We sell to pilots who race by live video link and fit their own propellers, battery and flight electronics.
We need a 220 mm racing quadcopter, delivered with its motors and camera fitted and ready for the pilot to wire.

1. Volume: 500 craft a year.
2. Size: 220 mm between diagonally opposite motors. It flies 127 mm propellers with a 5 mm bore and hubs 6 to 8 mm thick. Neighbouring propeller tips stay at least 20 mm apart.
3. Thrust: 10 N from each propeller in bursts.
4. Supply: the pilot's four-cell lithium pack, 14.8 V nominal and 16.8 V full. It gives 50 A lasting and 120 A in bursts, through a lead of up to 10 AWG.
5. Speed controllers: four, one per motor, rated 30 A and up to 14 mm wide.
6. Flight controller: a 36 mm square board with M3 holes on a 30.5 mm square. It needs 12 mm of free height above its mounting face, and 5 V.
7. Payload: the battery, held by two 20 mm straps, and a 100 g action camera. Together they load the craft with 25 N in a 9 g pull-out.
8. Pilot's view: a forward camera, set by hand anywhere from level to 25° up. The setting must hold in flight.
9. Mass: 250 g as delivered, without the pilot's parts.
10. Crashes: it will hit gates and concrete. One broken corner must be replaceable at the track with hand tools and a soldering iron, leaving the other three corners clamped.

**Design reasoning**

**What the flying asks**

A propeller of 127 mm sweeps 0.0127 m². At 10 N the air passes through the disc at √(10 / (2 × 1.225 × 0.0127)) = 18 m/s, so the ideal power is 180 W. With a propeller 60% as good as ideal, the shaft needs about 300 W.

With 290 g of craft, 280 g of battery and action camera and some 70 g of electronics, the flying mass is about 650 g. Hover takes 1.6 N per rotor. Full thrust gives 40 / 0.65 = 62 m/s², or 6.3 g, so the 25 N payload case covers powered flight. Crashes are harder on the arms than either.

**1. Four separate arms**

A one-piece X frame has fewer joints, but one broken arm scraps it. I use four loose arms between a bottom plate and the power board. Each is symmetric and centred on its inner bolt, so one piece fits every corner. The arms lie at 44° to the cross axis. Motors are 157.7 mm apart across and 153.4 mm along, which leaves 26.4 mm between the nearest tips.

The inner arm bolts are also the flight controller's bolts, on its 30.5 mm square. This saves a second set of four.

**2. Arms of 4 mm carbon-epoxy**

The waist is 16 mm wide, to seat a 14 mm speed controller. From the outer bolt to the motor is 78.7 mm. At 10 N and 55 GPa the arm bends 10 × 78.7³ / (3 × 55,000 × 85.3) = 0.35 mm. Glass-epoxy at about 20 GPa would bend nearly 1 mm, and 3 mm carbon 0.8 mm.

The weakest section is at the outer bolt hole, with 15.6 mm of width left: 787 N mm / 41.6 mm³ = 19 MPa. A 200 N knock at the motor gives 380 MPa, which is the order of the laminate's strength. That is why I do not thin the arm.

The bolts are 9.7 mm apart, so thrust loads the outer one with at most 10 × 88.4 / 9.7 = 91 N, little for M3. The roots are 0.2 mm apart from left to right and about 0.3 mm at the closest from front to rear, so a hard blow on one passes to its neighbours. A point runs 9.5 mm beyond the motor's bell and takes head-on hits.

**3. The power board as the upper clamp**

A separate 2 mm carbon clamp plate would add about 8 g. The 2 mm FR4 power board already spans all eight arm bolts, so it does that job too. The price is that crash loads pass through a circuit board.

Carbon conducts, so a 0.5 mm polyester sheet lies between board and arms. It is notched where the battery lead's solder comes through. Four heavy copper layers carry the current, ground outside and battery plus inside. The main supply has no fuse, because a blown one would drop the craft. A fused converter gives 5 V at 1 A. If a crash crushes the board at a bolt, the pack can short through the steel and start a fire. The battery-plus layers therefore stop 6 mm short of the outer bolt holes, beyond which they feed nothing, and 2 mm short of the inner ones, which have speed controller pads only 2.3 mm away. Crash tests must show whether that is enough, and the narrower copper will run hotter.

**4. Direct drive at 2,400 rpm per volt**

A geared motor adds mass and teeth to break. At 26,000 rpm (2,723 rad/s), 300 W is 0.11 N m. A 2,400 rpm/V motor gives 0.004 N m per ampere, so it draws 28 A, too close to the controller's 30 A to pass on an estimate. Its peak is 0.12 N m. Hover needs about 0.018 N m against 0.05 lasting.

At that speed the back-EMF is 10.8 V, which leaves 4 V for losses. An 1,800 rpm/V winding would need 14.4 V and leave almost nothing.

I buy the motor wound and balanced: a 2205 outrunner with two 684 bearings and an M5 shaft 13.5 mm proud. An 8 mm hub leaves 5.5 mm for its nut. The M3 × 7 screws enter the base by 3 mm. A 10 mm screw would reach the winding, which lies about 5 mm above the arm at that point.

**5. Body height set by the camera's swing**

A bought 26 mm camera turns on two M2 side screws. Its case sweeps a radius of 13.5 mm, so it needs 27 mm plus the 2 mm web of its bracket. The body gap is 30 mm.

The top plate is notched over the lens. A straight front edge would stop the tilt at under 20° up; with the notch it reaches 32°. A chin on the bottom plate stops it at 21° down and reaches 3 mm ahead of a level lens.

In 9 g the camera pulls with about 0.012 × 88 × 6 = 6 N mm. Friction under the two screws has to hold it, yet let it turn in a crash.

**6. A thin top plate for the pack**

The top plate is 2 mm carbon-epoxy on seven aluminium posts. Its slots are 23 mm long for the 20 mm straps. With all 25 N midway between the tail post and the rear pair, 47 mm apart, the moment is 296 N mm. The windows and slots leave about 15 mm of width there, so the stress is 30 MPa.

**7. Wires that stay clear**

Each motor's three leads lie side by side, 6 mm wide, on its arm. They end in tinned tips where the speed controller goes. The camera lead loops down ahead of the flight controller, rounds the front left post and plugs in at the board's open left edge.

**Making**

- Arms and plates: drilled and routed from carbon-epoxy sheet, which needs no tooling at 500 craft a year. Window corners of 2 mm or more suit a 3 mm cutter; the strap and tab slots need a finer one.
- Posts: turned from aluminium hexagon bar, tapped and anodised black.
- Camera bracket: laser-cut aluminium, bent to a U, tapped and anodised.
- Power board: etched, routed and soldered by reflow. Its insulator is laser-cut.
- Bought: motors, camera, nylon posts, press nuts, screws and plugs.

**Assembly**

1. Press a nut into each arm. Lay each arm on the bottom plate and screw in its inner bolt from below.
2. Lower the insulator and board over these bolts, then run down the 10 mm nylon posts. The bolts stand 5.5 mm above them as studs for the flight controller.
3. Fit the outer bolts, washers and nuts.
4. Screw on the motors, leads inward.
5. Fit the camera in its bracket, screw this down and plug in the lead.
6. Fit the aluminium posts and close the top plate.

To change a corner, unsolder its speed controller's wires and free the flight controller's nut there. Then take out two bolts from below and slide the arm outward.

**Check against the brief**

1. Volume, 500 a year: met by processes that need no moulds or stamping dies. It takes 3,000 carbon parts, or 12 a working day, which one router can cut; not costed.
2. Size: met, 220 mm diagonal and 26.4 mm between tips, or 22.6 mm with all the play in the bolt holes, against 20 mm. The M5 shaft takes the stated hubs.
3. Thrust, 10 N: to be tested. The estimate is 0.11 N m against a 0.12 N m peak.
4. Supply: 4 mm holes take the 3 mm of strands in a 10 AWG lead. Four motors at 28 A would draw 112 A of the 120 A, which is to be measured. The board's heating at 50 A and 120 A is to be tested.
5. Speed controllers: width met, 14 mm on a 16 mm waist. If a motor draws over 30 A at 10 N on the test stand, it must be changed.
6. Flight controller: the 12 mm of height is not shown. There is 13.5 mm up to the top plate, but the front strap crosses beneath it, and a 1.5 mm strap leaves nothing for tolerances. The aluminium posts must be longer or the nylon ones shorter. The power board is to give the 5 V.
7. Payload: met on stress, 30 MPa in the top plate against a strength of the order of 380 MPa; strap hold to be tested.
8. View: range met, 21° down to 32° up. Holding is to be tested.
9. Mass, 250 g: missed, at about 290 g. Motors are 130 g, arms 58, plates 32, posts, bracket and fasteners 43, bare board and sheet 11, camera 12. The motor leads, and the copper and components on the board, add to this. I keep the motor torque and arm thickness. Motors, arms and camera then take 200 g, and the other 86 g will not shrink to 50. Will the buyer allow the extra mass, or take less thrust from lighter motors?
10. Corner repair: the joints allow it, with two bolts and soldering. Reach for the iron and the nut spanner under the fitted top plate is to be tested.

Propeller tips pass 2.3 mm from the top plate's rear corners in plan and 3.3 mm from its front ones. A bent blade reaches no farther out, and at 10 N the arm's tilt brings the propeller, 22 mm above it, only 22 × 1.5 × 0.35 / 78.7 = 0.15 mm nearer. Play in the bolt holes can set a motor 0.3 × 88.4 / 9.7 − 0.1 = 2.6 mm aside and its tips 1.2 mm nearer, which leaves about 1 mm at the rear. The plate's rear corners must be cut back before release. A loose or cracked arm can still swing a blade into the plate, where it can shatter and hit someone, so a card in the box forbids the pilot to fly with one. An arm can also crack in flight, so the card must keep people clear of the craft too.

Weak spots still open:

- The bell overhangs the arm by 1.1 mm on each side; the arm must widen there if crash tests dent the bell.
- About 1 mm of carbon remains outside the rear strap slots; narrower windows must let these move inward.
- Thrust pulls each rotor up against a rubber ring in a 0.6 mm gap; its lift is to be tested.
- The motors are open, with only bearing shields against grit; the card must call for cleaning after a crash.

The model that follows draws the power board without its copper, converter, fuse, capacitors and surge diode, which are still to be laid out; the copper's cut-back at the bolts belongs to the board's artwork. No craft may be released without it, or before crash tests have borne out its distances. Release also waits for the buyer's answer on mass.

design.py (build123d, millimetres) builds the pieces and their assembly, and ends with product, the parts list, where each made piece names the folder of its shop programs. Its other words: bodies: what moves as one, the first standing still; joins: how the copies of a body hold; joints: a tree, each at 0 in the pose drawn; holds_by: the pair that keeps a setting, or hand, or load; stops: copies that meet at the end of a range; cables: drawn only; order: each copy with the way it comes from, and how far; show: about six seconds of the product at work; carries: the load of its use; yearly: how many are made in a year; spec: the ratings, loads, sizes and flows of such a product; drives: what moves each axis; tools: tool points with their payload; balances: it walks, flies, swims or balances.

FILE: design.py
"""220 mm carbon FPV racing quadcopter: airframe, four outrunner motors, camera and power board.

The nose points along -y and the craft's left side along +x. It stands on the heads of its lowest screws.
Propellers, battery, speed controllers and flight controller are the pilot's choice and are not fitted.
"""
import math

from build123d import *


# Standard fasteners
M2, M3, M5 = 2, 3, 5
M2_PITCH, M3_PITCH, M5_PITCH = 0.4, 0.5, 0.8
M2_CLEAR, M2_CLOSE, M3_CLEAR = 2.4, 2.2, 3.2
BUTTON_D, BUTTON_H, BUTTON_KEY = 5.7, 1.65, 2  # ISO 7380 M3
PAN_D, PAN_H = 4, 1.6  # ISO 7045 M2
CAP_SCREW_D, CAP_SCREW_H, CAP_SCREW_KEY = 3.8, 2, 1.5  # ISO 4762 M2
NUT_AF, NUT_H = 5.5, 2.4  # ISO 4032 M3
WASHER_BORE, WASHER_D, WASHER_T = 2.2, 5, 0.3  # ISO 7089 M2
WAVE_T = 0.5  # DIN 137 M2, drawn flat
NUT_WASHER_D, NUT_WASHER_T = 7, 0.5  # ISO 7089 M3
PRESS_NUT_D, PRESS_NUT_T, PRESS_SHANK_D, PRESS_SHANK_L = 6, 1, 4.2, 2  # flange and knurled shank
LEAD_IN, GLUE_GAP = 0.3, 0.04
ARM_BOLT_L, STACK_BOLT_L, PLATE_SCREW_L, MOTOR_SCREW_L, M2_SCREW_L, PIVOT_SCREW_L = 18, 25, 8, 7, 5, 6

# Layout
MOTOR_RADIUS = 110  # half the diagonal
ARM_ANGLE = 44  # from the cross axis; each arm is centred on its stack bolt, so that one piece fits all four corners
ARM_WAYS = [-ARM_ANGLE, ARM_ANGLE, 180 - ARM_ANGLE, 180 + ARM_ANGLE]
CORNERS = ["front left", "rear left", "rear right", "front right"]
BELL_TURNS = [18, 36, 28, 27]
BOLT_RADIUS = 31.3  # outer arm bolts, which carry the short standoffs
STACK = 30.5  # flight controller pattern, M3 on a 30.5 mm square; its bolts are the inner arm bolts
STACK_RADIUS = STACK / math.sqrt(2)
NOSE_X, NOSE_Y, TAIL_Y = 13.5, -51.5, 69.3
BOTTOM_T, ARM_T, BOARD_T, TOP_T, BODY_GAP = 3, 4, 2, 2, 30
INSULATOR_T = 0.5  # polyester sheet between the board and the arms, which conduct
BOTTOM_Z = BUTTON_H
ARM_Z = BOTTOM_Z + BOTTOM_T
ARM_TOP = ARM_Z + ARM_T
BOARD_Z = ARM_TOP + INSULATOR_T
BOARD_TOP = BOARD_Z + BOARD_T
NUT_Z = BOARD_TOP + NUT_WASHER_T
STANDOFF_Z = NUT_Z + NUT_H
TOP_Z = ARM_Z + BODY_GAP

# Carbon parts. Outlines are corners (x, y, radius) of one half.
ARM_ROOT_W, ARM_ROOT_GAP = 20, 0.2  # the mitred roots meet under the board
ARM_SIDE = [(26, ARM_ROOT_W / 2, 30), (44, 8, 60), (85, 8, 20), (96, 12.5, 15), (122.5, 13, 17)]
ARM_TIP, ARM_TIP_R = 134.3, 2.5
MOTOR_SPANS, MOTOR_RELIEF_D = (16, 19), 7  # four M3 in the 16 x 19 cross of 22xx motors
NUT_POCKET_D, NUT_POCKET_DEPTH = 6.5, 1.2  # sinks the press nut under the arm's face
TAIL, REAR_LOBE, FRONT_LOBE = (0, 74.5, 4), (27.5, 23, 4), (27.5, -23, 4)
TOP_OUTLINE = [TAIL, (16, 58.5, 10), (21, 27.5, 2), REAR_LOBE, (20.5, 0, 8), FRONT_LOBE,
               (21, -27.5, 2), (16.5, -53.5, 3), (12.5, -55.5, 3), (0, -40.8, 5)]
REAR_WINDOWS = [[(4, 61.5, 2), (12, 54.5, 3), (12, 45.5, 3), (4, 39, 2)],
                [(4, 32, 3), (12, 39, 2), (12, 27, 3), (4, 20.5, 2)]]
FRONT_WINDOWS = [[(4, 6.5, 2), (12, 1, 3), (12, -11, 2), (4, -5.5, 3)],
                 [(4, -12, 2), (12, -18.5, 3), (12, -28, 3), (4, -34, 2)]]
STRAP_X, STRAP_YS, STRAP_L, STRAP_W = 15.2, (9, 39), 23, 2.5  # for 20 mm battery straps
TAB_X, TAB_YS, TAB_L, TAB_W, TAB_R = 16, (-23, -36), 6, 2, 0.8  # for optional camera cheeks
BOTTOM_WAIST = [(19, 29, 3), REAR_LOBE, (19.5, 0, 8), FRONT_LOBE]  # under the arms
BOTTOM_OUTLINE = [TAIL, (14.5, 59, 10), *BOTTOM_WAIST, (20.5, -28.5, 3), (16, -54.5, 4), (0, -63, 5)]
CHIN_WINDOW = [(4, -36.5, 2), (11.5, -39.5, 2.5), (11.5, -47.5, 3), (4, -54, 2)]

# Power board
BOARD_FRONT = [(0, -22, 30), (27.2, -27.5, 4.5)]  # up to the lobe on a front arm; the rear is alike
BOARD_WAIST = [(25, 0, 25)]  # left side
BOARD_TAB = [(25, -13.5, 3), (31.3, -6.5, 3)]  # right side, for the battery lead
BATTERY_X, BATTERY_PITCH, BATTERY_PAD_D, BATTERY_HOLE_D = -27.2, 7.2, 6.6, 4  # for a battery lead up to 10 AWG
ESC_PAD_RADIUS, ESC_PAD_PITCH, ESC_PAD = 16.8, 11.4, 5
INSULATOR_NOTCH = [(-16.5, 0, 2), (-36.5, 20, 0), (-36.5, -20, 0)]  # frees the battery holes, and laps the arms' edges by 1.4
INSULATOR_HOLE_D, INSULATOR_TIP_R = 3.4, 1
CONTROLLER_W = 36  # the pilot's flight controller, a square on the stack posts
SOCKET_X, SOCKET_Y = 21.2, -1.5  # its mouth, beside the flight controller at the open left side
SOCKET_W, SOCKET_T, SOCKET_L = 5, 2.9, 4.25  # JST SH, three ways, side entry
PLUG_W, PLUG_T, PLUG_L, PLUG_DEPTH, PLUG_GRIP = 4, 1.9, 5, 3.2, 0.04  # the nose of a JST SHR-03V

# Standoffs and posts
STANDOFF_AF = 4.8
STANDOFF_THREAD, STANDOFF_DRILLED = 7.5, 8.5
LONG_STANDOFF, SHORT_STANDOFF = BODY_GAP, TOP_Z - STANDOFF_Z
POST_L = 10  # nylon, straight on the board, so that no metal lies bare between the lands; the stack bolt's free end is the controller's stud

# Motor: a 2205 outrunner with 12 teeth and 14 poles, bought wound, wired and balanced. Heights are from the top of the arm.
BASE_D, BASE_FOOT_D, BASE_H, FOOT_H, FOOT_W = 27.5, 24, 4.6, 3.6, 6.3
BASE_HUB_D, BASE_RING_BORE, BASE_CORNER_R = 13, 24.6, 1.6
TUBE_D, TUBE_TOP, STATOR_SEAT_D = 10.6, 13, 12
BEARING_BORE, BEARING_D, BEARING_W = 4, 9, 4  # 684
INNER_RING_D, OUTER_RING_BORE, SHOULDER_BORE = 5.6, 5.8, 8
LOWER_BEARING_Z, UPPER_BEARING_Z = 3, TUBE_TOP - BEARING_W
TEETH, STATOR_D, STATOR_H, STATOR_Z = 12, 22, 5, 6.4
YOKE_D, TOOTH_W, SHOE_W, SHOE_AT = 13, 1.6, 4.4, 10.2
COIL_FROM, COIL_TO, COIL_WIDTHS, COIL_OVERHANG = 6.7, 10.1, (3.3, 5), 1.2
PHASE_AT, PHASE_D = 9, 1  # the three ends of the winding
WIRE_D = 0.5
BELL_D, RING_Z, RING_H = 27.8, 5, 8
RING_BORE, POLES, MAGNET_BORE, MAGNET_H, MAGNET_ARC = 26, 14, 22.4, 6, 20
CAP_Z = RING_Z + RING_H
CAP_H, CAP_RIM_H, CAP_EDGE = 5.8, 1.4, 0.8
SPIGOT_H, CAP_BORE, CAP_WEB_D, CAP_WEB_T, CAP_ROOF_T = 1.1, 24, 18, 3.5, 1
CAP_WALL_H = CAP_RIM_H + 0.5
FINGER_L = 3  # the spigot runs on between the magnets: it keys them and holds the ring square
SPOKES, VENT_W, FIN_T, VENT_NOTCH_AT, NOTCH_R = 9, 3, 0.8, 11, 1
VENT_FROM, VENT_TO = 7, 10.4  # air channel under each spoke
SHAFT_PROUD, SHAFT_THREAD, TIP_CHAMFER = 13.5, 8, 0.6  # M5 x 0.8 propeller seat, for hubs of 6 to 8 mm
SEAT_D, COLLAR_D, COLLAR_H, SPACER_D, SHAFT_TAP = 5.5, 7, 1, 5.4, 5.5
PRELOAD_CORD, PRELOAD_GAP = 0.8, 0.6  # an O-ring under the lower bearing takes up the bell's end float
SHAFT_Z = LOWER_BEARING_Z - PRELOAD_GAP
SHAFT_TOP = CAP_Z + CAP_H + SHAFT_PROUD
LEAD_D, LEAD_PITCH, LEAD_END, TIP_L = 1.8, 2.1, 62, 1.5  # 20 AWG silicone wire with tinned tips
SLEEVE_TO, SLEEVE_T = 20, 0.3  # heat-shrink on each lead, out to this radius
LEAD_Z = FOOT_H - SLEEVE_T - LEAD_D / 2

# Camera, built along its optical axis from the pivot
PIVOT_Y, PIVOT_Z, TILT = -35, 20.7, 22
TILT_LOW, TILT_HIGH = -21, 32  # the lens meets the chin and the notch of the top plate
CASE_W, CASE_R, CASE_FRONT, NOSE_W, NOSE_FRONT, NECK_D, NECK_FRONT = 25, 3.5, 4.5, 17, 9, 15, 10.5
CHEEK_W, CHEEK_R, NOSE_R = 22.8, 5, 7  # the domed front
CAMERA_W, BOSS_D = 26, 5.5  # full-size FPV camera, M2 side pivots
CASE_BACK, CASE_WALL, BACK_T, BOSS_THREAD = -4.2, 1.2, 1.8, 4.5
SENSOR_BOARD_T, SENSOR_W, SENSOR_H, CAMERA_SOCKET_Y = 1.2, 9, 1.2, 6.5
LENS_THREAD, LENS_PITCH, LENS_BACK, LENS_BORE = 12, 0.5, 4, 6  # M12 x 0.5 board lens
LOCK_D, LOCK_T, LOCK_FLUTES, FLUTE_D = 15, 2, 24, 0.8
HOOD_CONE, HOOD_EDGE, GLASS_SEAT = 3, 0.5, 2.5
HOOD_D, HOOD_BACK, HOOD_FRONT, GLASS_D, GLASS_RISE = 16.5, 19.5, 23.3, 14.5, 1.6
BRACKET_W = 11  # U bracket on the bottom plate
BRACKET_T, BRACKET_BEND_R = 2, 2  # one diameter of thread for its M2 screws
EAR_X = CAMERA_W / 2  # the ears leave the mandrel up to 0.3 open and the pivot screws draw them in; drawn as clamped
BRACKET_SCREW_X, BRACKET_SCREW_Y = 6, -32.5
CAMERA_LEAD_D = 1.6
CAMERA_LEAD_R = 3 * CAMERA_LEAD_D
CAMERA_LOOP_Y, CAMERA_LEAD_RISE = -22, 3.5  # its slack lies ahead of the flight controller; it rides over the speed controller's wires

UP = (Align.CENTER, Align.CENTER, Align.MIN)
DOWN = (Align.CENTER, Align.CENTER, Align.MAX)


def polar(radius, angle):
    return radius * math.cos(math.radians(angle)), radius * math.sin(math.radians(angle))


STACK_BOLTS = [tuple(math.copysign(STACK / 2, v) for v in polar(1, way)) for way in ARM_WAYS]
ARMS = [Pos(x, y, ARM_Z) * Rot(0, 0, way) * Pos(-STACK_RADIUS, 0) for (x, y), way in zip(STACK_BOLTS, ARM_WAYS)]
OUTER_BOLTS = [tuple((arm * Pos(BOLT_RADIUS, 0)).position)[:2] for arm in ARMS]
END_POSTS = [(-NOSE_X, NOSE_Y), (NOSE_X, NOSE_Y), (0, TAIL_Y)]
BRACKET_SCREWS = [(side * BRACKET_SCREW_X, BRACKET_SCREW_Y) for side in (-1, 1)]
BATTERY_HOLES = [(BATTERY_X, side * BATTERY_PITCH / 2) for side in (-1, 1)]
FOOT_WAYS = [45, 135, 225, 315]
MOTOR_HOLES = [polar(span / 2, way) for span, way in zip(2 * MOTOR_SPANS, FOOT_WAYS)]
ARM_HOLES = [(BOLT_RADIUS, 0), *[(MOTOR_RADIUS + x, y) for x, y in MOTOR_HOLES]]
LEAD_YS = (-LEAD_PITCH, 0, LEAD_PITCH)


def rounded(corners):
    """A polygon whose corners (x, y, radius) are each rounded."""
    with BuildSketch() as sketch:
        Polygon(*[(x, y) for x, y, _ in corners], align=None)
        for x, y, radius in corners:
            if radius:
                fillet(sketch.vertices().sort_by_distance((x, y, 0))[0], radius)
    return sketch.sketch


def flip_x(corners):
    return [(-x, y, r) for x, y, r in reversed(corners)]


def flip_y(corners):
    return [(x, -y, r) for x, y, r in reversed(corners)]


def both_halves(half):
    return half + flip_x(half[1:-1])


def cut_windows(windows, depth):
    for corners in windows:
        for side in (corners, flip_x(corners)):
            extrude(rounded(side), amount=depth, dir=(0, 0, 1), mode=Mode.SUBTRACT)


def screw_holes(places, diameter, top):
    """Clearance holes with a lead-in on the face that the screws enter."""
    with Locations(*[(x, y, top) for x, y in places]):
        CounterSinkHole(diameter / 2, diameter / 2 + LEAD_IN, counter_sink_angle=90)


def turned(profile):
    """The half section (radius, z) of a round piece."""
    with BuildSketch(Plane.XZ) as sketch:
        Polygon(*profile, align=None)
    return sketch.sketch


# Airframe: T300 carbon-epoxy sheet with 3K twill faces, 60% fibre, in a symmetric 0/90 lay-up, E 55 GPa along the arm.

def make_arm():
    """One piece for all four corners, pocket up."""
    point = STACK_RADIUS - (STACK - ARM_ROOT_GAP) / 2 / math.cos(math.radians(ARM_ANGLE))
    side = [(point + ARM_ROOT_W / 2 * math.tan(math.radians(ARM_ANGLE)), ARM_ROOT_W / 2, 2), *ARM_SIDE]
    with BuildPart() as arm:
        extrude(rounded([(point, 0, 2), *flip_y(side)[::-1], (ARM_TIP, 0, ARM_TIP_R), *side[::-1]]), amount=ARM_T, dir=(0, 0, 1))
        with Locations(*ARM_HOLES):
            Hole(M3_CLEAR / 2)
        with Locations((STACK_RADIUS, 0, ARM_T)):
            CounterBoreHole(PRESS_SHANK_D / 2, NUT_POCKET_D / 2, NUT_POCKET_DEPTH)
        with Locations((MOTOR_RADIUS, 0)):
            Hole(MOTOR_RELIEF_D / 2)
    return arm.part


def make_bottom_plate():
    """Underside up."""
    with BuildPart() as plate:
        extrude(rounded(both_halves(BOTTOM_OUTLINE)), amount=BOTTOM_T, dir=(0, 0, 1))
        cut_windows([*REAR_WINDOWS, CHIN_WINDOW], BOTTOM_T)
        screw_holes(OUTER_BOLTS + STACK_BOLTS + END_POSTS, M3_CLEAR, BOTTOM_T)
        screw_holes(BRACKET_SCREWS, M2_CLEAR, BOTTOM_T)
    return plate.part


def make_top_plate():
    with BuildPart() as plate:
        extrude(rounded(both_halves(TOP_OUTLINE)), amount=TOP_T, dir=(0, 0, 1))
        cut_windows(REAR_WINDOWS + FRONT_WINDOWS, TOP_T)
        with BuildSketch():
            with Locations(*[(side * STRAP_X, y) for side in (-1, 1) for y in STRAP_YS]):
                SlotOverall(STRAP_L, STRAP_W, rotation=90)
            with Locations(*[(side * TAB_X, y) for side in (-1, 1) for y in TAB_YS]):
                RectangleRounded(TAB_W, TAB_L, TAB_R)
        extrude(amount=TOP_T, mode=Mode.SUBTRACT)
        screw_holes(OUTER_BOLTS + END_POSTS, M3_CLEAR, TOP_T)
    return plate.part


def board_outline():
    left = BOARD_FRONT + BOARD_WAIST + flip_y(BOARD_FRONT)
    right = BOARD_FRONT[1:] + BOARD_TAB
    return rounded(left + flip_x(right + flip_y(right)))


def make_power_board():
    with BuildPart() as board:
        extrude(board_outline(), amount=BOARD_T, dir=(0, 0, 1))
        with Locations(*OUTER_BOLTS, *STACK_BOLTS):
            Hole(M3_CLEAR / 2)
        with Locations(*BATTERY_HOLES):
            Hole(BATTERY_HOLE_D / 2)
    return board.part


def make_insulator():
    with BuildPart() as sheet:
        extrude(board_outline(), amount=INSULATOR_T, dir=(0, 0, 1))
        extrude(rounded(INSULATOR_NOTCH), amount=INSULATOR_T, dir=(0, 0, 1), mode=Mode.SUBTRACT)
        fillet(sheet.edges().filter_by(Axis.Z).sort_by(Axis.X)[:2], INSULATOR_TIP_R)
        with Locations(*OUTER_BOLTS, *STACK_BOLTS):
            Hole(INSULATOR_HOLE_D / 2)
    return sheet.part


def standoff(length):
    with BuildPart() as post:
        with BuildSketch():
            RegularPolygon(STANDOFF_AF / 2, 6, major_radius=False)
        extrude(amount=length)
        with Locations(Pos(0, 0, length), Rot(180, 0, 0)):
            Hole(M3 / 2, STANDOFF_THREAD)
            Hole((M3 - M3_PITCH) / 2, STANDOFF_DRILLED)
    return post.part


def make_long_standoff():
    return standoff(LONG_STANDOFF)


def make_short_standoff():
    return standoff(SHORT_STANDOFF)


def make_camera_bracket():
    inner, outer = EAR_X, EAR_X + BRACKET_T
    pivot = PIVOT_Z - ARM_Z
    with BuildPart() as bracket:
        with BuildSketch(Plane.XZ) as section:
            Rectangle(2 * outer, pivot + BRACKET_W / 2, align=(Align.CENTER, Align.MIN))
            fillet(section.vertices().group_by(Axis.Y)[0], BRACKET_BEND_R + BRACKET_T)
            with Locations((0, BRACKET_T)):
                RectangleRounded(2 * inner, 2 * pivot, BRACKET_BEND_R, align=(Align.CENTER, Align.MIN), mode=Mode.SUBTRACT)
        extrude(amount=BRACKET_W / 2, both=True)
        with BuildSketch(Plane.YZ):  # round ears with the pivot holes
            Rectangle(BRACKET_W, pivot, align=(Align.CENTER, Align.MIN))
            with Locations((0, pivot)):
                Circle(BRACKET_W / 2)
                Circle(M2_CLOSE / 2, mode=Mode.SUBTRACT)
        extrude(amount=outer, both=True, mode=Mode.INTERSECT)
        with Locations(*[(x, y - PIVOT_Y) for x, y in BRACKET_SCREWS]):
            Hole(M2 / 2)
    return bracket.part


# Motor

def base_openings(outer_d):
    """The four openings between the feet, from the hub out to that diameter."""
    with BuildSketch() as openings:
        Circle(outer_d / 2)
        Circle(BASE_HUB_D / 2, mode=Mode.SUBTRACT)
        for way in FOOT_WAYS[:2]:
            Rectangle(2 * outer_d, FOOT_W, rotation=way, mode=Mode.SUBTRACT)
        fillet(openings.vertices(), BASE_CORNER_R)
    return openings.sketch


def make_motor_base():
    bore, shoulder, tube = BEARING_D / 2, SHOULDER_BORE / 2, TUBE_D / 2
    with BuildPart() as base:
        revolve(turned([
            (bore + LEAD_IN, 0), (BASE_FOOT_D / 2, 0), (BASE_D / 2, FOOT_H), (BASE_D / 2, BASE_H),
            (STATOR_SEAT_D / 2, BASE_H), (STATOR_SEAT_D / 2, STATOR_Z), (tube, STATOR_Z),
            (tube, TUBE_TOP - LEAD_IN / 2), (tube - LEAD_IN / 2, TUBE_TOP), (bore + LEAD_IN, TUBE_TOP), (bore, TUBE_TOP - LEAD_IN),
            (bore, UPPER_BEARING_Z), (shoulder, UPPER_BEARING_Z),
            (shoulder, LOWER_BEARING_Z + BEARING_W), (bore, LOWER_BEARING_Z + BEARING_W), (bore, LEAD_IN)]), Axis.Z)
        extrude(base_openings(BASE_D + 8), amount=FOOT_H, mode=Mode.SUBTRACT)  # leaves four feet
        extrude(base_openings(BASE_RING_BORE), amount=BASE_H, mode=Mode.SUBTRACT)  # air inlets under the winding
        with Locations(*MOTOR_HOLES):
            Hole(M3 / 2)
    return base.part


def make_stator_core():
    with BuildPart() as core:
        with BuildSketch():
            Circle(YOKE_D / 2)
            with PolarLocations(0, TEETH):
                Rectangle(STATOR_D / 2, TOOTH_W, align=(Align.MIN, Align.CENTER))
            with PolarLocations(SHOE_AT, TEETH):
                Rectangle(STATOR_D / 2, SHOE_W, align=(Align.MIN, Align.CENTER))
            Circle(STATOR_D / 2, mode=Mode.INTERSECT)
            Circle((TUBE_D + GLUE_GAP) / 2, mode=Mode.SUBTRACT)
        extrude(amount=STATOR_H)
    return core.part


def make_winding():
    """One coil a tooth, the crossovers under them and the three phase ends; the turns are drawn as solid copper"""
    with BuildPart() as coil:
        for at, width in zip((COIL_FROM, COIL_TO), COIL_WIDTHS):
            with BuildSketch(Plane.YZ.offset(at)):
                with Locations((0, STATOR_H / 2)):
                    RectangleRounded(width, STATOR_H + 2 * COIL_OVERHANG, COIL_OVERHANG)
        loft()
        Box(STATOR_D, TOOTH_W, STATOR_H, align=UP, mode=Mode.SUBTRACT)
    with BuildPart() as winding:
        with BuildSketch(Plane.XY.offset(-COIL_OVERHANG - WIRE_D / 2)):
            Circle(PHASE_AT + PHASE_D)
            Circle(COIL_FROM + WIRE_D, mode=Mode.SUBTRACT)
        extrude(amount=WIRE_D)
        with PolarLocations(0, TEETH):
            add(coil.part)
        with Locations(*[(-PHASE_AT, y, LEAD_Z - STATOR_Z) for y in LEAD_YS]):
            Cylinder(PHASE_D / 2, STATOR_Z - LEAD_Z - COIL_OVERHANG, align=UP)
    return winding.part


def ring(bore, outside, height):
    with BuildPart() as tube:
        with BuildSketch():
            Circle(outside / 2)
            Circle(bore / 2, mode=Mode.SUBTRACT)
        extrude(amount=height)
    return tube.part


def make_bearing_outer():
    """Balls and shields are drawn as part of this ring"""
    return ring(OUTER_RING_BORE, BEARING_D, BEARING_W)


def make_bearing_inner():
    return ring(BEARING_BORE, INNER_RING_D, BEARING_W)


def make_flux_ring():
    return ring(RING_BORE, BELL_D, RING_H)


def make_magnet():
    inner, outer = MAGNET_BORE / 2, (RING_BORE - GLUE_GAP) / 2
    with BuildPart() as magnet:
        revolve(turned([(inner, 0), (outer, 0), (outer, MAGNET_H), (inner, MAGNET_H)]), Axis.Z, MAGNET_ARC)
    return magnet.part


def wide_notch():
    """The vee between two spokes, along +x."""
    half = math.radians(180 / SPOKES)
    apex, reach = (VENT_W / 2 + FIN_T) / math.sin(half), BELL_D / 2 + 2
    width = (reach - apex) * math.tan(half)
    return [(apex, 0, NOTCH_R), (reach, -width, 0), (reach, width, 0)]


def narrow_notch():
    """The mouth of the air channel between a spoke's two fins, along +x."""
    reach = BELL_D / 2 + 2
    return [(VENT_NOTCH_AT, VENT_W / 2, NOTCH_R), (VENT_NOTCH_AT, -VENT_W / 2, NOTCH_R), (reach, -VENT_W / 2, 0), (reach, VENT_W / 2, 0)]


def make_bell_cap():
    rim, spigot, bore, web = BELL_D / 2, RING_BORE / 2, SEAT_D / 2, CAP_H - CAP_WEB_T
    skirt, reach = SPIGOT_H + FINGER_L, BELL_D
    with BuildPart() as cap:
        revolve(turned([
            (CAP_BORE / 2, -skirt), (spigot - LEAD_IN, -skirt), (spigot, LEAD_IN - skirt), (spigot, 0), (rim, 0),
            (rim, CAP_H - CAP_EDGE), (rim - CAP_EDGE, CAP_H), (bore, CAP_H), (bore, web + LEAD_IN), (bore + LEAD_IN, web),
            (CAP_WEB_D / 2, web), (CAP_BORE / 2, CAP_WALL_H)]), Axis.Z)
        with BuildSketch(Plane.XY.offset(-skirt)):  # the magnets' places
            with PolarLocations(0, POLES):
                Polygon(polar(CAP_WEB_D / 2, 0), polar(reach, 0), polar(reach, MAGNET_ARC), polar(CAP_WEB_D / 2, MAGNET_ARC), align=None)
        extrude(amount=FINGER_L, mode=Mode.SUBTRACT)
        with BuildSketch(Plane.XY.offset(-SPIGOT_H)):
            with PolarLocations((VENT_FROM + VENT_TO) / 2, SPOKES):
                SlotCenterToCenter(VENT_TO - VENT_FROM, VENT_W)
        extrude(amount=SPIGOT_H + CAP_H - CAP_ROOF_T, mode=Mode.SUBTRACT)
        for corners, start in ((narrow_notch(), 0), (wide_notch(), 180 / SPOKES)):
            notch = rounded(corners)
            with BuildSketch(Plane.XY.offset(CAP_RIM_H)):
                with PolarLocations(0, SPOKES, start):
                    add(notch)
            extrude(amount=CAP_H, dir=(0, 0, 1), mode=Mode.SUBTRACT)
    return cap.part


def make_shaft():
    """Heights as in the motor."""
    journal, seat, top = BEARING_BORE / 2, SEAT_D / 2, CAP_Z + CAP_H
    web = top - CAP_WEB_T
    with BuildPart() as shaft:
        revolve(turned([
            (0, SHAFT_Z), (journal - LEAD_IN, SHAFT_Z), (journal, SHAFT_Z + LEAD_IN), (journal, TUBE_TOP),
            (SPACER_D / 2, TUBE_TOP), (SPACER_D / 2, web - COLLAR_H), (COLLAR_D / 2, web - COLLAR_H), (COLLAR_D / 2, web),
            (seat, web), (seat, top - LEAD_IN), (M5 / 2, top),
            (M5 / 2, SHAFT_TOP - TIP_CHAMFER), (M5 / 2 - TIP_CHAMFER, SHAFT_TOP), (0, SHAFT_TOP)]), Axis.Z)
        with Locations(Pos(0, 0, SHAFT_Z) * Rot(180, 0, 0)):
            Hole(M2 / 2, SHAFT_TAP)
    return shaft.part


def make_preload_ring():
    """As squeezed between the thrust washer and the bearing's inner ring."""
    with BuildPart() as rubber:
        with BuildSketch(Plane.XZ):
            with Locations(((BEARING_BORE + PRELOAD_CORD) / 2, PRELOAD_GAP / 2)):
                SlotOverall(PRELOAD_CORD, PRELOAD_GAP)
        revolve(axis=Axis.Z)
    return rubber.part


def make_lead_sleeve():
    """A sleeve on each phase, from the winding over the splice and out under the base's rim, to which they are bonded; drawn as one"""
    outside, start = LEAD_D / 2 + SLEEVE_T, PHASE_D / 2 + SLEEVE_T - PHASE_AT
    with BuildPart() as sleeve:
        with BuildSketch(Plane.YZ.offset(-SLEEVE_TO)):
            with Locations(*[(y, LEAD_Z) for y in LEAD_YS]):
                Circle(outside)
        extrude(amount=SLEEVE_TO + start)
        with Locations(*[(-PHASE_AT, y, LEAD_Z) for y in LEAD_YS]):
            Cylinder(PHASE_D / 2 + SLEEVE_T / 2, STATOR_Z - COIL_OVERHANG - WIRE_D - LEAD_Z, align=UP)
            Cylinder(PHASE_D / 2, STATOR_Z, align=UP, mode=Mode.SUBTRACT)
        with BuildSketch(Plane.YZ.offset(-SLEEVE_TO)):
            with Locations(*[(y, LEAD_Z) for y in LEAD_YS]):
                Circle(LEAD_D / 2)
        extrude(amount=SLEEVE_TO - PHASE_AT, mode=Mode.SUBTRACT)
    return sleeve.part


# Camera

def make_camera_case():
    with BuildPart() as case:
        for wall, mode in ((0, Mode.ADD), (CASE_WALL, Mode.SUBTRACT)):
            with BuildSketch(Plane.XY.offset(CASE_BACK)):
                RectangleRounded(CASE_W - 2 * wall, CASE_W - 2 * wall, CASE_R - wall)
            extrude(amount=CASE_FRONT - CASE_BACK - wall, mode=mode)
            with BuildSketch(Plane.XY.offset(CASE_FRONT - wall)):
                RectangleRounded(CASE_W - 2 * wall, CASE_W - 2 * wall, CASE_R - wall)
            with BuildSketch(Plane.XY.offset((CASE_FRONT + NOSE_FRONT) / 2 - wall)):
                RectangleRounded(CHEEK_W - 2 * wall, CHEEK_W - 2 * wall, CHEEK_R - wall)
            with BuildSketch(Plane.XY.offset(NOSE_FRONT - wall)):
                RectangleRounded(NOSE_W - wall, NOSE_W - wall, NOSE_R)
            loft(mode=mode)
        with Locations((0, 0, LENS_BACK)):
            Cylinder(NECK_D / 2, NECK_FRONT - LENS_BACK, align=UP)
            Hole(LENS_THREAD / 2)
        for side in (-1, 1):  # pivot bosses, whose brass inserts are drawn as part of the case
            with Locations(Location((side * CAMERA_W / 2, 0, 0), (0, side * 90, 0))):
                Cylinder(BOSS_D / 2, BOSS_THREAD + 1, align=DOWN)
                Cylinder(M2 / 2, BOSS_THREAD, align=DOWN, mode=Mode.SUBTRACT)
    return case.part


def make_camera_back():
    with BuildPart() as back:
        with BuildSketch(Plane.XY.offset(CASE_BACK)):
            RectangleRounded(CASE_W, CASE_W, CASE_R)
        extrude(amount=-BACK_T)
        fillet(back.edges().group_by(Axis.Z)[0], CASE_WALL)
        with Locations((0, CAMERA_SOCKET_Y, CASE_BACK)):
            Box(SOCKET_W + 0.2, SOCKET_T + 0.2, BACK_T, align=DOWN, mode=Mode.SUBTRACT)
    return back.part


def make_sensor_board():
    with BuildPart() as board:
        with BuildSketch(Plane.XY.offset(CASE_BACK)):
            RectangleRounded(CASE_W - 2 * CASE_WALL, CASE_W - 2 * CASE_WALL, CASE_R - CASE_WALL)
        extrude(amount=SENSOR_BOARD_T)
        with Locations((0, 0, CASE_BACK + SENSOR_BOARD_T)):
            Box(SENSOR_W, SENSOR_W, SENSOR_H, align=UP)
        with Locations((0, CAMERA_SOCKET_Y, CASE_BACK)):
            Box(SOCKET_W, SOCKET_T, PLUG_DEPTH, align=DOWN)
            Box(PLUG_W, PLUG_T, PLUG_DEPTH, align=DOWN, mode=Mode.SUBTRACT)
    return board.part


def make_lens_barrel():
    thread, hood, glass = LENS_THREAD / 2, HOOD_D / 2, (GLASS_D + GLUE_GAP) / 2
    with BuildPart() as barrel:
        revolve(turned([
            (LENS_BORE / 2, LENS_BACK), (thread, LENS_BACK), (thread, HOOD_BACK - HOOD_CONE), (hood, HOOD_BACK),
            (hood, HOOD_FRONT - HOOD_EDGE), (hood - HOOD_EDGE, HOOD_FRONT), (glass, HOOD_FRONT), (glass, HOOD_FRONT - GLASS_SEAT),
            (LENS_BORE / 2, HOOD_FRONT - GLASS_SEAT)]), Axis.Z)
    return barrel.part


def make_lens_glass():
    edge = HOOD_FRONT - HOOD_EDGE
    with BuildPart() as glass:
        with BuildSketch(Plane.XZ):
            with BuildLine():
                Polyline((GLASS_D / 2, edge), (GLASS_D / 2, HOOD_FRONT - GLASS_SEAT), (0, HOOD_FRONT - GLASS_SEAT), (0, edge + GLASS_RISE))
                TangentArc((0, edge + GLASS_RISE), (GLASS_D / 2, edge), tangent=(1, 0))
            make_face()
        revolve(axis=Axis.Z)
    return glass.part


def make_lens_group():
    """The inner elements, drawn as one"""
    with BuildPart() as group:
        with Locations((0, 0, LENS_BACK)):
            Cylinder((LENS_BORE - GLUE_GAP) / 2, HOOD_FRONT - GLASS_SEAT - HOOD_EDGE - LENS_BACK, align=UP)
        fillet(group.edges().group_by(Axis.Z)[-1], LENS_BORE / 4)
    return group.part


def make_lock_ring():
    with BuildPart() as lock:
        with BuildSketch():
            Circle(LOCK_D / 2)
            Circle(LENS_THREAD / 2, mode=Mode.SUBTRACT)
            with PolarLocations(LOCK_D / 2, LOCK_FLUTES):
                Circle(FLUTE_D / 2, mode=Mode.SUBTRACT)
        extrude(amount=LOCK_T)
    return lock.part


def make_socket():
    with BuildPart() as socket:
        Box(SOCKET_W, SOCKET_T, SOCKET_L, align=DOWN)
        Box(PLUG_W, PLUG_T, PLUG_DEPTH, align=DOWN, mode=Mode.SUBTRACT)
    return socket.part


def make_plug():
    with BuildPart() as plug:
        Box(PLUG_W + PLUG_GRIP, PLUG_T, PLUG_L, align=UP)
        chamfer(plug.edges().group_by(Axis.Z)[0], LEAD_IN)
    return plug.part


# Fasteners

def screw(d, length, head_d, head_h, key=None, domed=True):
    """Bears on z = 0 with its shank down; a hexagon socket, or a cross recess if it takes no key."""
    with BuildPart() as bolt:
        with BuildSketch(Plane.XZ):
            with BuildLine():
                rim, crown = (head_d / 2, 0.2 * head_h), (0.24 * head_d, head_h)
                Polyline(crown, (0, head_h), (0, -length), (0.38 * d, -length), (d / 2, 0.12 * d - length), (d / 2, 0), (head_d / 2, 0), rim)
                if domed:
                    RadiusArc(rim, crown, -0.55 * head_d)
                else:
                    Polyline(rim, (head_d / 2, head_h - 0.2), (head_d / 2 - 0.2, head_h), crown)
            make_face()
        revolve(axis=Axis.Z)
        with BuildSketch(Plane.XY.offset(head_h)):
            if key:
                RegularPolygon(key / 2, 6, major_radius=False)
            else:
                Rectangle(d, d / 4)
                Rectangle(d / 4, d)
        extrude(amount=-0.6 * head_h, mode=Mode.SUBTRACT)
    return bolt.part


def make_arm_bolt():
    return screw(M3, ARM_BOLT_L, BUTTON_D, BUTTON_H, BUTTON_KEY)


def make_stack_bolt():
    return screw(M3, STACK_BOLT_L, BUTTON_D, BUTTON_H, BUTTON_KEY)


def make_plate_screw():
    return screw(M3, PLATE_SCREW_L, BUTTON_D, BUTTON_H, BUTTON_KEY)


def make_motor_screw():
    return screw(M3, MOTOR_SCREW_L, BUTTON_D, BUTTON_H, BUTTON_KEY)


def make_bracket_screw():
    return screw(M2, M2_SCREW_L, PAN_D, PAN_H)


def make_pivot_screw():
    return screw(M2, PIVOT_SCREW_L, PAN_D, PAN_H)


def make_shaft_screw():
    return screw(M2, M2_SCREW_L, CAP_SCREW_D, CAP_SCREW_H, CAP_SCREW_KEY, domed=False)


def make_washer():
    return ring(WASHER_BORE, WASHER_D, WASHER_T)


def make_wave_washer():
    return ring(WASHER_BORE, WASHER_D, WAVE_T)


def make_nut_washer():
    return ring(M3_CLEAR, NUT_WASHER_D, NUT_WASHER_T)


def make_press_nut():
    """Its flange bears on z = 0; the knurl is drawn at the hole's size"""
    with BuildPart() as nut:
        Cylinder(PRESS_SHANK_D / 2, PRESS_SHANK_L, align=DOWN)
        chamfer(nut.edges().group_by(Axis.Z)[0], LEAD_IN)
        Cylinder(PRESS_NUT_D / 2, PRESS_NUT_T, align=UP)
        Hole(M3 / 2)
    return nut.part


def hexagon(height):
    """An M3 hexagon with turned ends."""
    with BuildPart() as body:
        Cylinder(0.58 * NUT_AF, height, align=UP)
        chamfer(body.edges().filter_by(GeomType.CIRCLE), 0.07 * NUT_AF)
        with BuildSketch():
            RegularPolygon(NUT_AF / 2, 6, major_radius=False)
        extrude(amount=height, mode=Mode.INTERSECT)
    return body.part


def make_nut():
    with BuildPart() as nut:
        add(hexagon(NUT_H))
        Hole(M3 / 2)
    return nut.part


def make_stack_post():
    with BuildPart() as post:
        add(hexagon(POST_L))
        Hole(M3 / 2)
    return post.part

# Places
OVER = Rot(180, 0, 0)
MOTORS = [arm * Pos(MOTOR_RADIUS, 0, ARM_T) for arm in ARMS]
BELLS = [motor * Rot(0, 0, turn - way) for motor, turn, way in zip(MOTORS, BELL_TURNS, ARM_WAYS)]
BEARING_ZS = (LOWER_BEARING_Z, UPPER_BEARING_Z)
CAMERA = Pos(0, PIVOT_Y, PIVOT_Z) * Rot(90 - TILT, 0, 0)
EARS = [Pos(side * (EAR_X + BRACKET_T), PIVOT_Y, PIVOT_Z) * Rot(0, side * 90, 0) for side in (-1, 1)]
BOARD_SOCKET = Pos(SOCKET_X, SOCKET_Y, BOARD_TOP + SOCKET_T / 2) * Rot(90, 0, 0)
BOARD_PLUG = BOARD_SOCKET * Pos(0, 0, -PLUG_DEPTH)
CAMERA_PLUG = CAMERA * Pos(0, CAMERA_SOCKET_Y, CASE_BACK) * OVER

if __name__ == "__main__":
    arm, long_standoff, short_standoff, post = make_arm(), make_long_standoff(), make_short_standoff(), make_stack_post()
    base, core, winding, sleeve = make_motor_base(), make_stator_core(), make_winding(), make_lead_sleeve()
    outer_ring, inner_ring = make_bearing_outer(), make_bearing_inner()
    cap, flux_ring, magnet, shaft = make_bell_cap(), make_flux_ring(), make_magnet(), make_shaft()
    arm_bolt, plate_screw, motor_screw, nut = make_arm_bolt(), make_plate_screw(), make_motor_screw(), make_nut()
    stack_bolt, bracket_screw, pivot_screw, shaft_screw = make_stack_bolt(), make_bracket_screw(), make_pivot_screw(), make_shaft_screw()
    washer, wave_washer, plug = make_washer(), make_wave_washer(), make_plug()
    press_nut, nut_washer, preload_ring = make_press_nut(), make_nut_washer(), make_preload_ring()
    assembly = Compound(children=[
        Pos(0, 0, ARM_Z) * Rot(0, 180, 0) * make_bottom_plate(),  # Bottom plate-1
        *[place * arm for place in ARMS],  # Arm
        *[Pos(x, y, ARM_TOP - NUT_POCKET_DEPTH) * press_nut for x, y in STACK_BOLTS],  # Arm press nut
        Pos(0, 0, ARM_TOP) * make_insulator(),  # Board insulator-1
        Pos(0, 0, BOARD_Z) * make_power_board(),  # Power board-1
        *[Pos(x, y, BOTTOM_Z) * OVER * arm_bolt for x, y in OUTER_BOLTS],  # Arm bolt, thread lock
        *[Pos(x, y, BOTTOM_Z) * OVER * stack_bolt for x, y in STACK_BOLTS],  # Stack bolt, thread lock
        *[Pos(x, y, BOARD_TOP) * nut_washer for x, y in OUTER_BOLTS],  # Arm nut washer
        *[Pos(x, y, NUT_Z) * nut for x, y in OUTER_BOLTS],  # Arm nut
        *[Pos(x, y, STANDOFF_Z) * short_standoff for x, y in OUTER_BOLTS],  # Short standoff
        *[Pos(x, y, BOARD_TOP) * post for x, y in STACK_BOLTS],  # Stack post
        *[Pos(x, y, ARM_Z) * long_standoff for x, y in END_POSTS],  # Long standoff
        Pos(0, 0, TOP_Z) * make_top_plate(),  # Top plate-1
        *[Pos(x, y, BOTTOM_Z) * OVER * plate_screw for x, y in END_POSTS],  # Plate screw, thread lock
        *[Pos(x, y, TOP_Z + TOP_T) * plate_screw for x, y in END_POSTS + OUTER_BOLTS],  # Plate screw, thread lock
        *[motor * base for motor in MOTORS],  # Motor base
        *[motor * Pos(0, 0, STATOR_Z) * core for motor in MOTORS],  # Stator core
        *[motor * Pos(0, 0, STATOR_Z) * winding for motor in MOTORS],  # Stator winding
        *[motor * sleeve for motor in MOTORS],  # Lead sleeve
        *[motor * Pos(0, 0, z) * outer_ring for motor in MOTORS for z in BEARING_ZS],  # Bearing outer ring
        *[motor * Pos(0, 0, z) * inner_ring for motor in MOTORS for z in BEARING_ZS],  # Bearing inner ring
        *[bell * Pos(0, 0, CAP_Z) * cap for bell in BELLS],  # Bell cap
        *[bell * Pos(0, 0, RING_Z) * flux_ring for bell in BELLS],  # Rotor flux ring
        *[bell * Rot(0, 0, k * 360 / POLES) * Pos(0, 0, CAP_Z - SPIGOT_H - MAGNET_H) * magnet for bell in BELLS for k in range(POLES)],  # Rotor magnet
        *[bell * shaft for bell in BELLS],  # Motor shaft
        *[bell * Pos(0, 0, SHAFT_Z) * preload_ring for bell in BELLS],  # Preload ring
        *[bell * Pos(0, 0, SHAFT_Z) * OVER * washer for bell in BELLS],  # Thrust washer
        *[bell * Pos(0, 0, SHAFT_Z - WASHER_T) * OVER * shaft_screw for bell in BELLS],  # Shaft screw, thread lock
        *[motor * Pos(x, y, -ARM_T) * OVER * motor_screw for motor in MOTORS for x, y in MOTOR_HOLES],  # Motor screw, thread lock
        Pos(0, PIVOT_Y, ARM_Z) * make_camera_bracket(),  # Camera bracket-1
        *[Pos(x, y, BOTTOM_Z) * OVER * bracket_screw for x, y in BRACKET_SCREWS],  # Bracket screw, thread lock
        *[ear * wave_washer for ear in EARS],  # Pivot washer
        *[ear * Pos(0, 0, WAVE_T) * pivot_screw for ear in EARS],  # Pivot screw
        CAMERA * make_camera_case(),  # Camera case-1
        CAMERA * make_camera_back(),  # Camera back-1
        CAMERA * make_sensor_board(),  # Camera sensor board-1
        CAMERA * make_lens_barrel(),  # Lens barrel-1
        CAMERA * make_lens_glass(),  # Lens glass-1
        CAMERA * make_lens_group(),  # Lens group-1
        CAMERA * Pos(0, 0, NECK_FRONT) * make_lock_ring(),  # Lens lock ring-1
        BOARD_SOCKET * make_socket(),  # Board socket-1
        *[place * plug for place in (BOARD_PLUG, CAMERA_PLUG)],  # Camera lead plug
    ])


def copies(piece, first, last=None):
    return [f"{piece}-{k}" for k in range(first, (last or first) + 1)]


def share(piece, motor, each=1):
    """The copies of a piece that belong to one motor."""
    return copies(piece, motor * each + 1, (motor + 1) * each)


def point(place, x=0, y=0, z=0):
    return list((place * Pos(x, y, z)).position)


def heading(place, x=0, y=0, z=0):
    return list((place * Pos(x, y, z)).position - place.position)


def thread(male, d, pitch, start, end):
    return {"male": male, "d": d, "pitch": pitch, "from": start, "to": end}


def put(names, way=None, travel=30):
    return {"put": names, "from": way, "travel": travel} if way else {"put": names}


ABOVE, BELOW = [0, 0, 1], [0, 0, -1]
STATOR_PIECES = [("Motor base", 1), ("Stator core", 1), ("Stator winding", 1), ("Lead sleeve", 1), ("Bearing outer ring", 2)]
ROTOR_PIECES = [("Bell cap", 1), ("Rotor flux ring", 1), ("Rotor magnet", POLES), ("Motor shaft", 1),
                ("Bearing inner ring", 2), ("Preload ring", 1), ("Thrust washer", 1), ("Shaft screw, thread lock", 1)]
MOTOR_NAME = "brushless outrunner motor 2205, 2400 KV, 16.8 V 30 A, shaft 5, balanced G2.5"
CAMERA_UNIT = [f"{name}-1" for name in ("Camera case", "Camera back", "Camera sensor board", "Lens barrel", "Lens glass", "Lens group", "Lens lock ring")]
CAMERA_NAME = "FPV camera 26 mm, 600 TVL, 5 V 70 mA, with 2.5 mm M12 lens"
CARBON = {"material": "phenolic laminate", "finish": "#2a2829 plastic"}
SCREW = {"finish": "blackened steel"}


def motor_copies(pieces, m):
    return [name for piece, each in pieces for name in share(piece, m, each)]


def motor_piece(material, finish, grams, *threads):
    return {"bought": MOTOR_NAME, "material": material, "finish": finish, "grams": grams, **({"threads": list(threads)} if threads else {})}


def arm_steps(m):
    """The arm is screwed to the bottom plate as soon as it is laid on; its stack bolt then guides the insulator and the board."""
    arm = f"arm {CORNERS[m]}"
    return [{"group": arm, "steps": [put(share("Arm", m)), put(share("Arm press nut", m), ABOVE)]},
            put(["@" + arm], ABOVE), put(share("Stack bolt, thread lock", m), BELOW)]


def clamp_steps(m):
    return [put(share("Arm bolt, thread lock", m), BELOW), put(share("Arm nut washer", m), ABOVE), put(share("Arm nut", m), ABOVE)]


def motor_steps(m):
    return [put(motor_copies(STATOR_PIECES + ROTOR_PIECES, m), ABOVE), put(share("Motor screw, thread lock", m, 4), BELOW)]


def phase_leads(motor):
    """Three leads from the winding's ends, out between two feet and along the arm to their tinned tips."""
    inward, end = heading(motor, x=-1), LEAD_END - MOTOR_RADIUS
    for y in LEAD_YS:
        way = [(-PHASE_AT, LEAD_Z), (-SLEEVE_TO, LEAD_Z), (end, LEAD_D / 2)]
        yield {"d": LEAD_D, "finish": "black rubber", "through": [["frame", point(motor, x, y, z), inward] for x, z in way]}
        yield {"d": PHASE_D, "finish": "tin", "through": [["frame", point(motor, x, y, LEAD_D / 2), inward] for x in (end, end - TIP_L)]}


def camera_lead():
    """From the camera's back it loops down ahead of the flight controller, rounds the front left post and runs back to its socket."""
    post, bend, over = STACK / 2, CAMERA_LEAD_R, BOARD_TOP + CAMERA_LEAD_RISE
    top = point(CAMERA_PLUG, x=-bend, z=PLUG_L + bend)
    bottom = [-bend, CAMERA_LOOP_Y, BOARD_TOP + CAMERA_LEAD_D / 2]
    across = Vector(bottom) - Vector(top)
    return {"d": CAMERA_LEAD_D, "finish": "black rubber", "through": [
        ["camera", point(CAMERA_PLUG, z=PLUG_L), heading(CAMERA_PLUG, z=1)],
        ["camera", top, [-1, 0, 0]],
        ["frame", list(Vector(top) + across / 2 - Vector(across.length / 2, 0, 0)), list(across.normalized())],
        ["frame", bottom, [1, 0, 0]],
        ["frame", [post, -post - bend, over], [1, 0, 0]],
        ["frame", [post + bend, -post, over], [0, 1, 0]],
        ["frame", point(BOARD_PLUG, z=PLUG_L), heading(BOARD_PLUG, z=-1)]]}


product = {
    "name": "220 mm carbon FPV racing quadcopter",
    "yearly": 500,
    "pieces": {
        "Bottom plate": {"folder": "bottom_plate", **CARBON},
        "Top plate": {"folder": "top_plate", **CARBON},
        "Arm": {"folder": "arm", **CARBON},
        "Power board": {"folder": "power_board", "material": "FR4", "finish": "black plastic"},
        "Board insulator": {"folder": "board_insulator", "material": "PET", "finish": "black plastic"},
        "Long standoff": {"folder": "long_standoff", "material": "aluminium 6061-T6", "finish": "black anodised"},
        "Short standoff": {"folder": "short_standoff", "material": "aluminium 6061-T6", "finish": "black anodised"},
        "Camera bracket": {"folder": "camera_bracket", "material": "aluminium 5052-H32", "finish": "black anodised"},
        "Motor base": motor_piece("aluminium 7075-T6", "aluminium", 3.8, *[thread(False, M3, M3_PITCH, [x, y, 0], [x, y, BASE_H]) for x, y in MOTOR_HOLES]),
        "Bell cap": motor_piece("aluminium 7075-T6", "aluminium", 3.6),
        "Rotor flux ring": motor_piece("steel", "black paint", 4.8),
        "Motor shaft": motor_piece("stainless steel 420", "stainless steel", 4.1, thread(True, M5, M5_PITCH, [0, 0, SHAFT_TOP - SHAFT_THREAD], [0, 0, SHAFT_TOP]),
                                   thread(False, M2, M2_PITCH, [0, 0, SHAFT_Z], [0, 0, SHAFT_Z + SHAFT_TAP])),
        "Stator core": motor_piece("electrical steel", "#3d5a4a paint", 5.3),
        "Stator winding": motor_piece("copper", "#4e2418 paint", 3.8),
        "Rotor magnet": motor_piece("neodymium", "nickel", 0.33),
        "Bearing outer ring": motor_piece("bearing steel 100Cr6", "steel", 0.7),
        "Bearing inner ring": motor_piece("bearing steel 100Cr6", "steel", 0.3),
        "Preload ring": motor_piece("rubber NBR", "black rubber", 0.01),
        "Thrust washer": motor_piece("brass", "brass", 0.04),
        "Lead sleeve": motor_piece("polyolefin", "black rubber", 0.08),
        "Shaft screw, thread lock": motor_piece("steel", "blackened steel", 0.3, thread(True, M2, M2_PITCH, [0, 0, 0], [0, 0, -M2_SCREW_L])),
        "Motor screw, thread lock": {"bought": f"button head screw M3 x {MOTOR_SCREW_L}, 10.9", "material": "steel", **SCREW,
                                     "threads": [thread(True, M3, M3_PITCH, [0, 0, 0], [0, 0, -MOTOR_SCREW_L])]},
        "Plate screw, thread lock": {"bought": f"ISO7380 M3x{PLATE_SCREW_L}", **SCREW},
        "Arm bolt, thread lock": {"bought": f"ISO7380 M3x{ARM_BOLT_L}", **SCREW},
        "Stack bolt, thread lock": {"bought": f"ISO7380 M3x{STACK_BOLT_L}", **SCREW},
        "Arm nut": {"bought": "ISO4032 M3", **SCREW},
        "Arm nut washer": {"bought": "ISO7089 M3", **SCREW},
        "Arm press nut": {"bought": "knurled press nut M3 for carbon sheet, flange 6 x 1, shank 4.2 x 2", "material": "steel", **SCREW, "grams": 0.3,
                          "threads": [thread(False, M3, M3_PITCH, [0, 0, -PRESS_SHANK_L], [0, 0, PRESS_NUT_T])]},
        "Stack post": {"bought": f"hexagon standoff M3 x {POST_L}, female-female, 5.5 across flats, nylon", "material": "PA6", "finish": "black plastic", "grams": 0.2,
                       "threads": [thread(False, M3, M3_PITCH, [0, 0, 0], [0, 0, POST_L])]},
        "Bracket screw, thread lock": {"bought": f"ISO7045 M2x{M2_SCREW_L}", **SCREW},
        "Pivot screw": {"bought": f"ISO7045 M2x{PIVOT_SCREW_L}", **SCREW},
        "Pivot washer": {"bought": "DIN137 M2", **SCREW},
        "Camera case": {"bought": CAMERA_NAME, "material": "ABS", "finish": "#1c1b19 plastic", "grams": 3,
                        "threads": [thread(False, LENS_THREAD, LENS_PITCH, [0, 0, NECK_FRONT], [0, 0, LENS_BACK]),
                                    *[thread(False, M2, M2_PITCH, [side * CAMERA_W / 2, 0, 0], [side * (CAMERA_W / 2 - BOSS_THREAD), 0, 0]) for side in (-1, 1)]]},
        "Camera back": {"bought": CAMERA_NAME, "material": "ABS", "finish": "#1c1b19 plastic", "grams": 1.2},
        "Camera sensor board": {"bought": CAMERA_NAME, "material": "FR4", "finish": "green plastic", "grams": 2.3},
        "Lens barrel": {"bought": CAMERA_NAME, "material": "aluminium", "finish": "black anodised", "grams": 3,
                        "threads": [thread(True, LENS_THREAD, LENS_PITCH, [0, 0, LENS_BACK], [0, 0, HOOD_BACK - HOOD_CONE])]},
        "Lens glass": {"bought": CAMERA_NAME, "material": "glass", "finish": "#1b1a30 plastic", "grams": 1},
        "Lens group": {"bought": CAMERA_NAME, "material": "glass", "finish": "#2c2a55 paint", "grams": 1},
        "Lens lock ring": {"bought": CAMERA_NAME, "material": "ABS", "finish": "black plastic", "grams": 0.2,
                           "threads": [thread(False, LENS_THREAD, LENS_PITCH, [0, 0, 0], [0, 0, LOCK_T])]},
        "Board socket": {"bought": "JST SM03B-SRSS-TB keyed socket, 3 ways, side entry", "material": "PA6", "finish": "black plastic", "grams": 0.1},
        "Camera lead plug": {"bought": "JST SHR-03V keyed plug, 3 ways", "material": "PA6", "finish": "black plastic", "grams": 0.05},
    },
    "bodies": {
        "frame": ["Bottom plate-1"],
        **{f"{corner} rotor": motor_copies(ROTOR_PIECES, m) for m, corner in enumerate(CORNERS)},
        "camera": [*CAMERA_UNIT, *copies("Pivot screw", 1, 2), *copies("Pivot washer", 1, 2), "Camera lead plug-2"],
    },
    "joins": [*[[f"Arm press nut-{n}", f"Arm-{n}", "press"] for n in range(1, 5)],
              ["Lens glass-1", "Lens barrel-1", "glue"], ["Lens group-1", "Lens barrel-1", "glue"],
              ["Board socket-1", "Power board-1", "solder"],
              # The plugs go in and out by hand and hold by their friction ribs
              ["Camera lead plug-1", "Board socket-1", "press"], ["Camera lead plug-2", "Camera sensor board-1", "press"]],
    "joints": [
        *[{"name": f"{corner} rotor", "type": "hinge", "on": "frame", "moves": f"{corner} rotor", "at": point(MOTORS[m], z=STATOR_Z), "axis": ABOVE if m % 2 else BELOW}
          for m, corner in enumerate(CORNERS)],
        {"name": "camera tilt", "type": "hinge", "on": "frame", "moves": "camera", "at": [0, PIVOT_Y, PIVOT_Z], "axis": [-1, 0, 0],
         "range": [TILT_LOW - TILT, TILT_HIGH - TILT], "holds_by": ["Camera case-1", "Camera bracket-1"]},
    ],
    "stops": [{"joint": "camera tilt", "at": TILT_LOW - TILT, "between": ["Lens barrel-1", "Bottom plate-1"]},
              {"joint": "camera tilt", "at": TILT_HIGH - TILT, "between": ["Lens barrel-1", "Top plate-1"]}],
    # Direct drive: 2400 KV gives 0.004 N m an ampere, so 0.05 N m at 12.5 A and 0.12 at 30 A; 26,000 rpm under load.
    "drives": [{"joint": f"{corner} rotor", "by": [f"Stator core-{m + 1}", f"Rotor flux ring-{m + 1}"], "rated": 0.05, "peak": 0.12, "speed": 156000}
               for m, corner in enumerate(CORNERS)],
    "tools": [{"on": "Top plate-1", "at": [0, 0, TOP_Z + TOP_T], "payload_kg": 0.1}],  # an action camera, strapped on
    "balances": True,  # it flies only with the pilot's propellers, battery and controllers
    "carries": [{"on": ["Top plate-1"], "newtons": 25}],  # battery and action camera in a pull-out of 9 g
    # Rails
    #   VBAT  14.8 V (16.8 V full), 50 A lasting and 120 A in bursts, from the pilot's four-cell pack on the two battery holes.
    #         It reaches one pair of pads at each arm, for the pilot's 30 A speed controller. It has no fuse, which would drop the craft.
    #         Two low-ESR capacitors and a surge diode lie straight across it. A polyester sheet keeps the board off the carbon.
    #   5 V   1 A, from the step-down converter on the power board, behind a 1.5 A fuse.
    #         It feeds the camera and a pad for the flight controller.
    # Loads
    #   Each motor: three 20 AWG phase leads, whose tinned tips lie where its speed controller goes. No brake and no encoder:
    #         the controller reads the back-EMF.
    #   Camera: one three-core lead (5 V, ground, video) from its plug to the board's socket; the video runs on to a pad.
    #   Stop: the arming switch on the pilot's radio, and the plug of the pilot's battery lead.
    "cables": [
        *[lead for motor in MOTORS for lead in phase_leads(motor)],
        camera_lead(),
    ],
    "order": [
        put(["Bottom plate-1"]),
        *[step for m in range(4) for step in arm_steps(m)],
        put(["Board insulator-1"], ABOVE),
        {"group": "board", "steps": [put(["Power board-1"]), put(["Board socket-1"], ABOVE)]},
        put(["@board"], ABOVE),
        put(copies("Stack post", 1, 4), ABOVE),
        *[step for m in range(4) for step in clamp_steps(m)],
        *[step for m in range(4) for step in motor_steps(m)],
        {"group": "camera", "steps": [
            put(CAMERA_UNIT), put(["Camera lead plug-2"], heading(CAMERA_PLUG, z=1)), put(["Camera bracket-1"], BELOW),
            *[put([f"{piece}-{k + 1}"], heading(ear, z=1)) for k, ear in enumerate(EARS) for piece in ("Pivot washer", "Pivot screw")]]},
        put(["@camera"], ABOVE, 40),
        put(copies("Bracket screw, thread lock", 1, 2), BELOW),
        put(["Camera lead plug-1"], heading(BOARD_PLUG, z=1), 4),
        put(copies("Short standoff", 1, 4), ABOVE),
        put(copies("Long standoff", 1, 3), ABOVE, 40),
        put(copies("Plate screw, thread lock", 1, 3), BELOW),
        put(["Top plate-1"], ABOVE),
        put(copies("Plate screw, thread lock", 4, 10), ABOVE),
    ],
    "show": [
        {"move": {"camera tilt": -TILT}, "seconds": 0.8},
        {"move": {"camera tilt": 30 - TILT}, "seconds": 1},
        {"move": {f"{corner} rotor": 360 for corner in CORNERS}, "seconds": 1.5},
        {"move": {f"{corner} rotor": 2160 for corner in CORNERS}, "seconds": 3, "steady": True},
    ],
    "spec": {"grams": 250, "volts": 14.8, "mates": [[name, "M5"] for name in copies("Motor shaft", 1, 4)]},
}
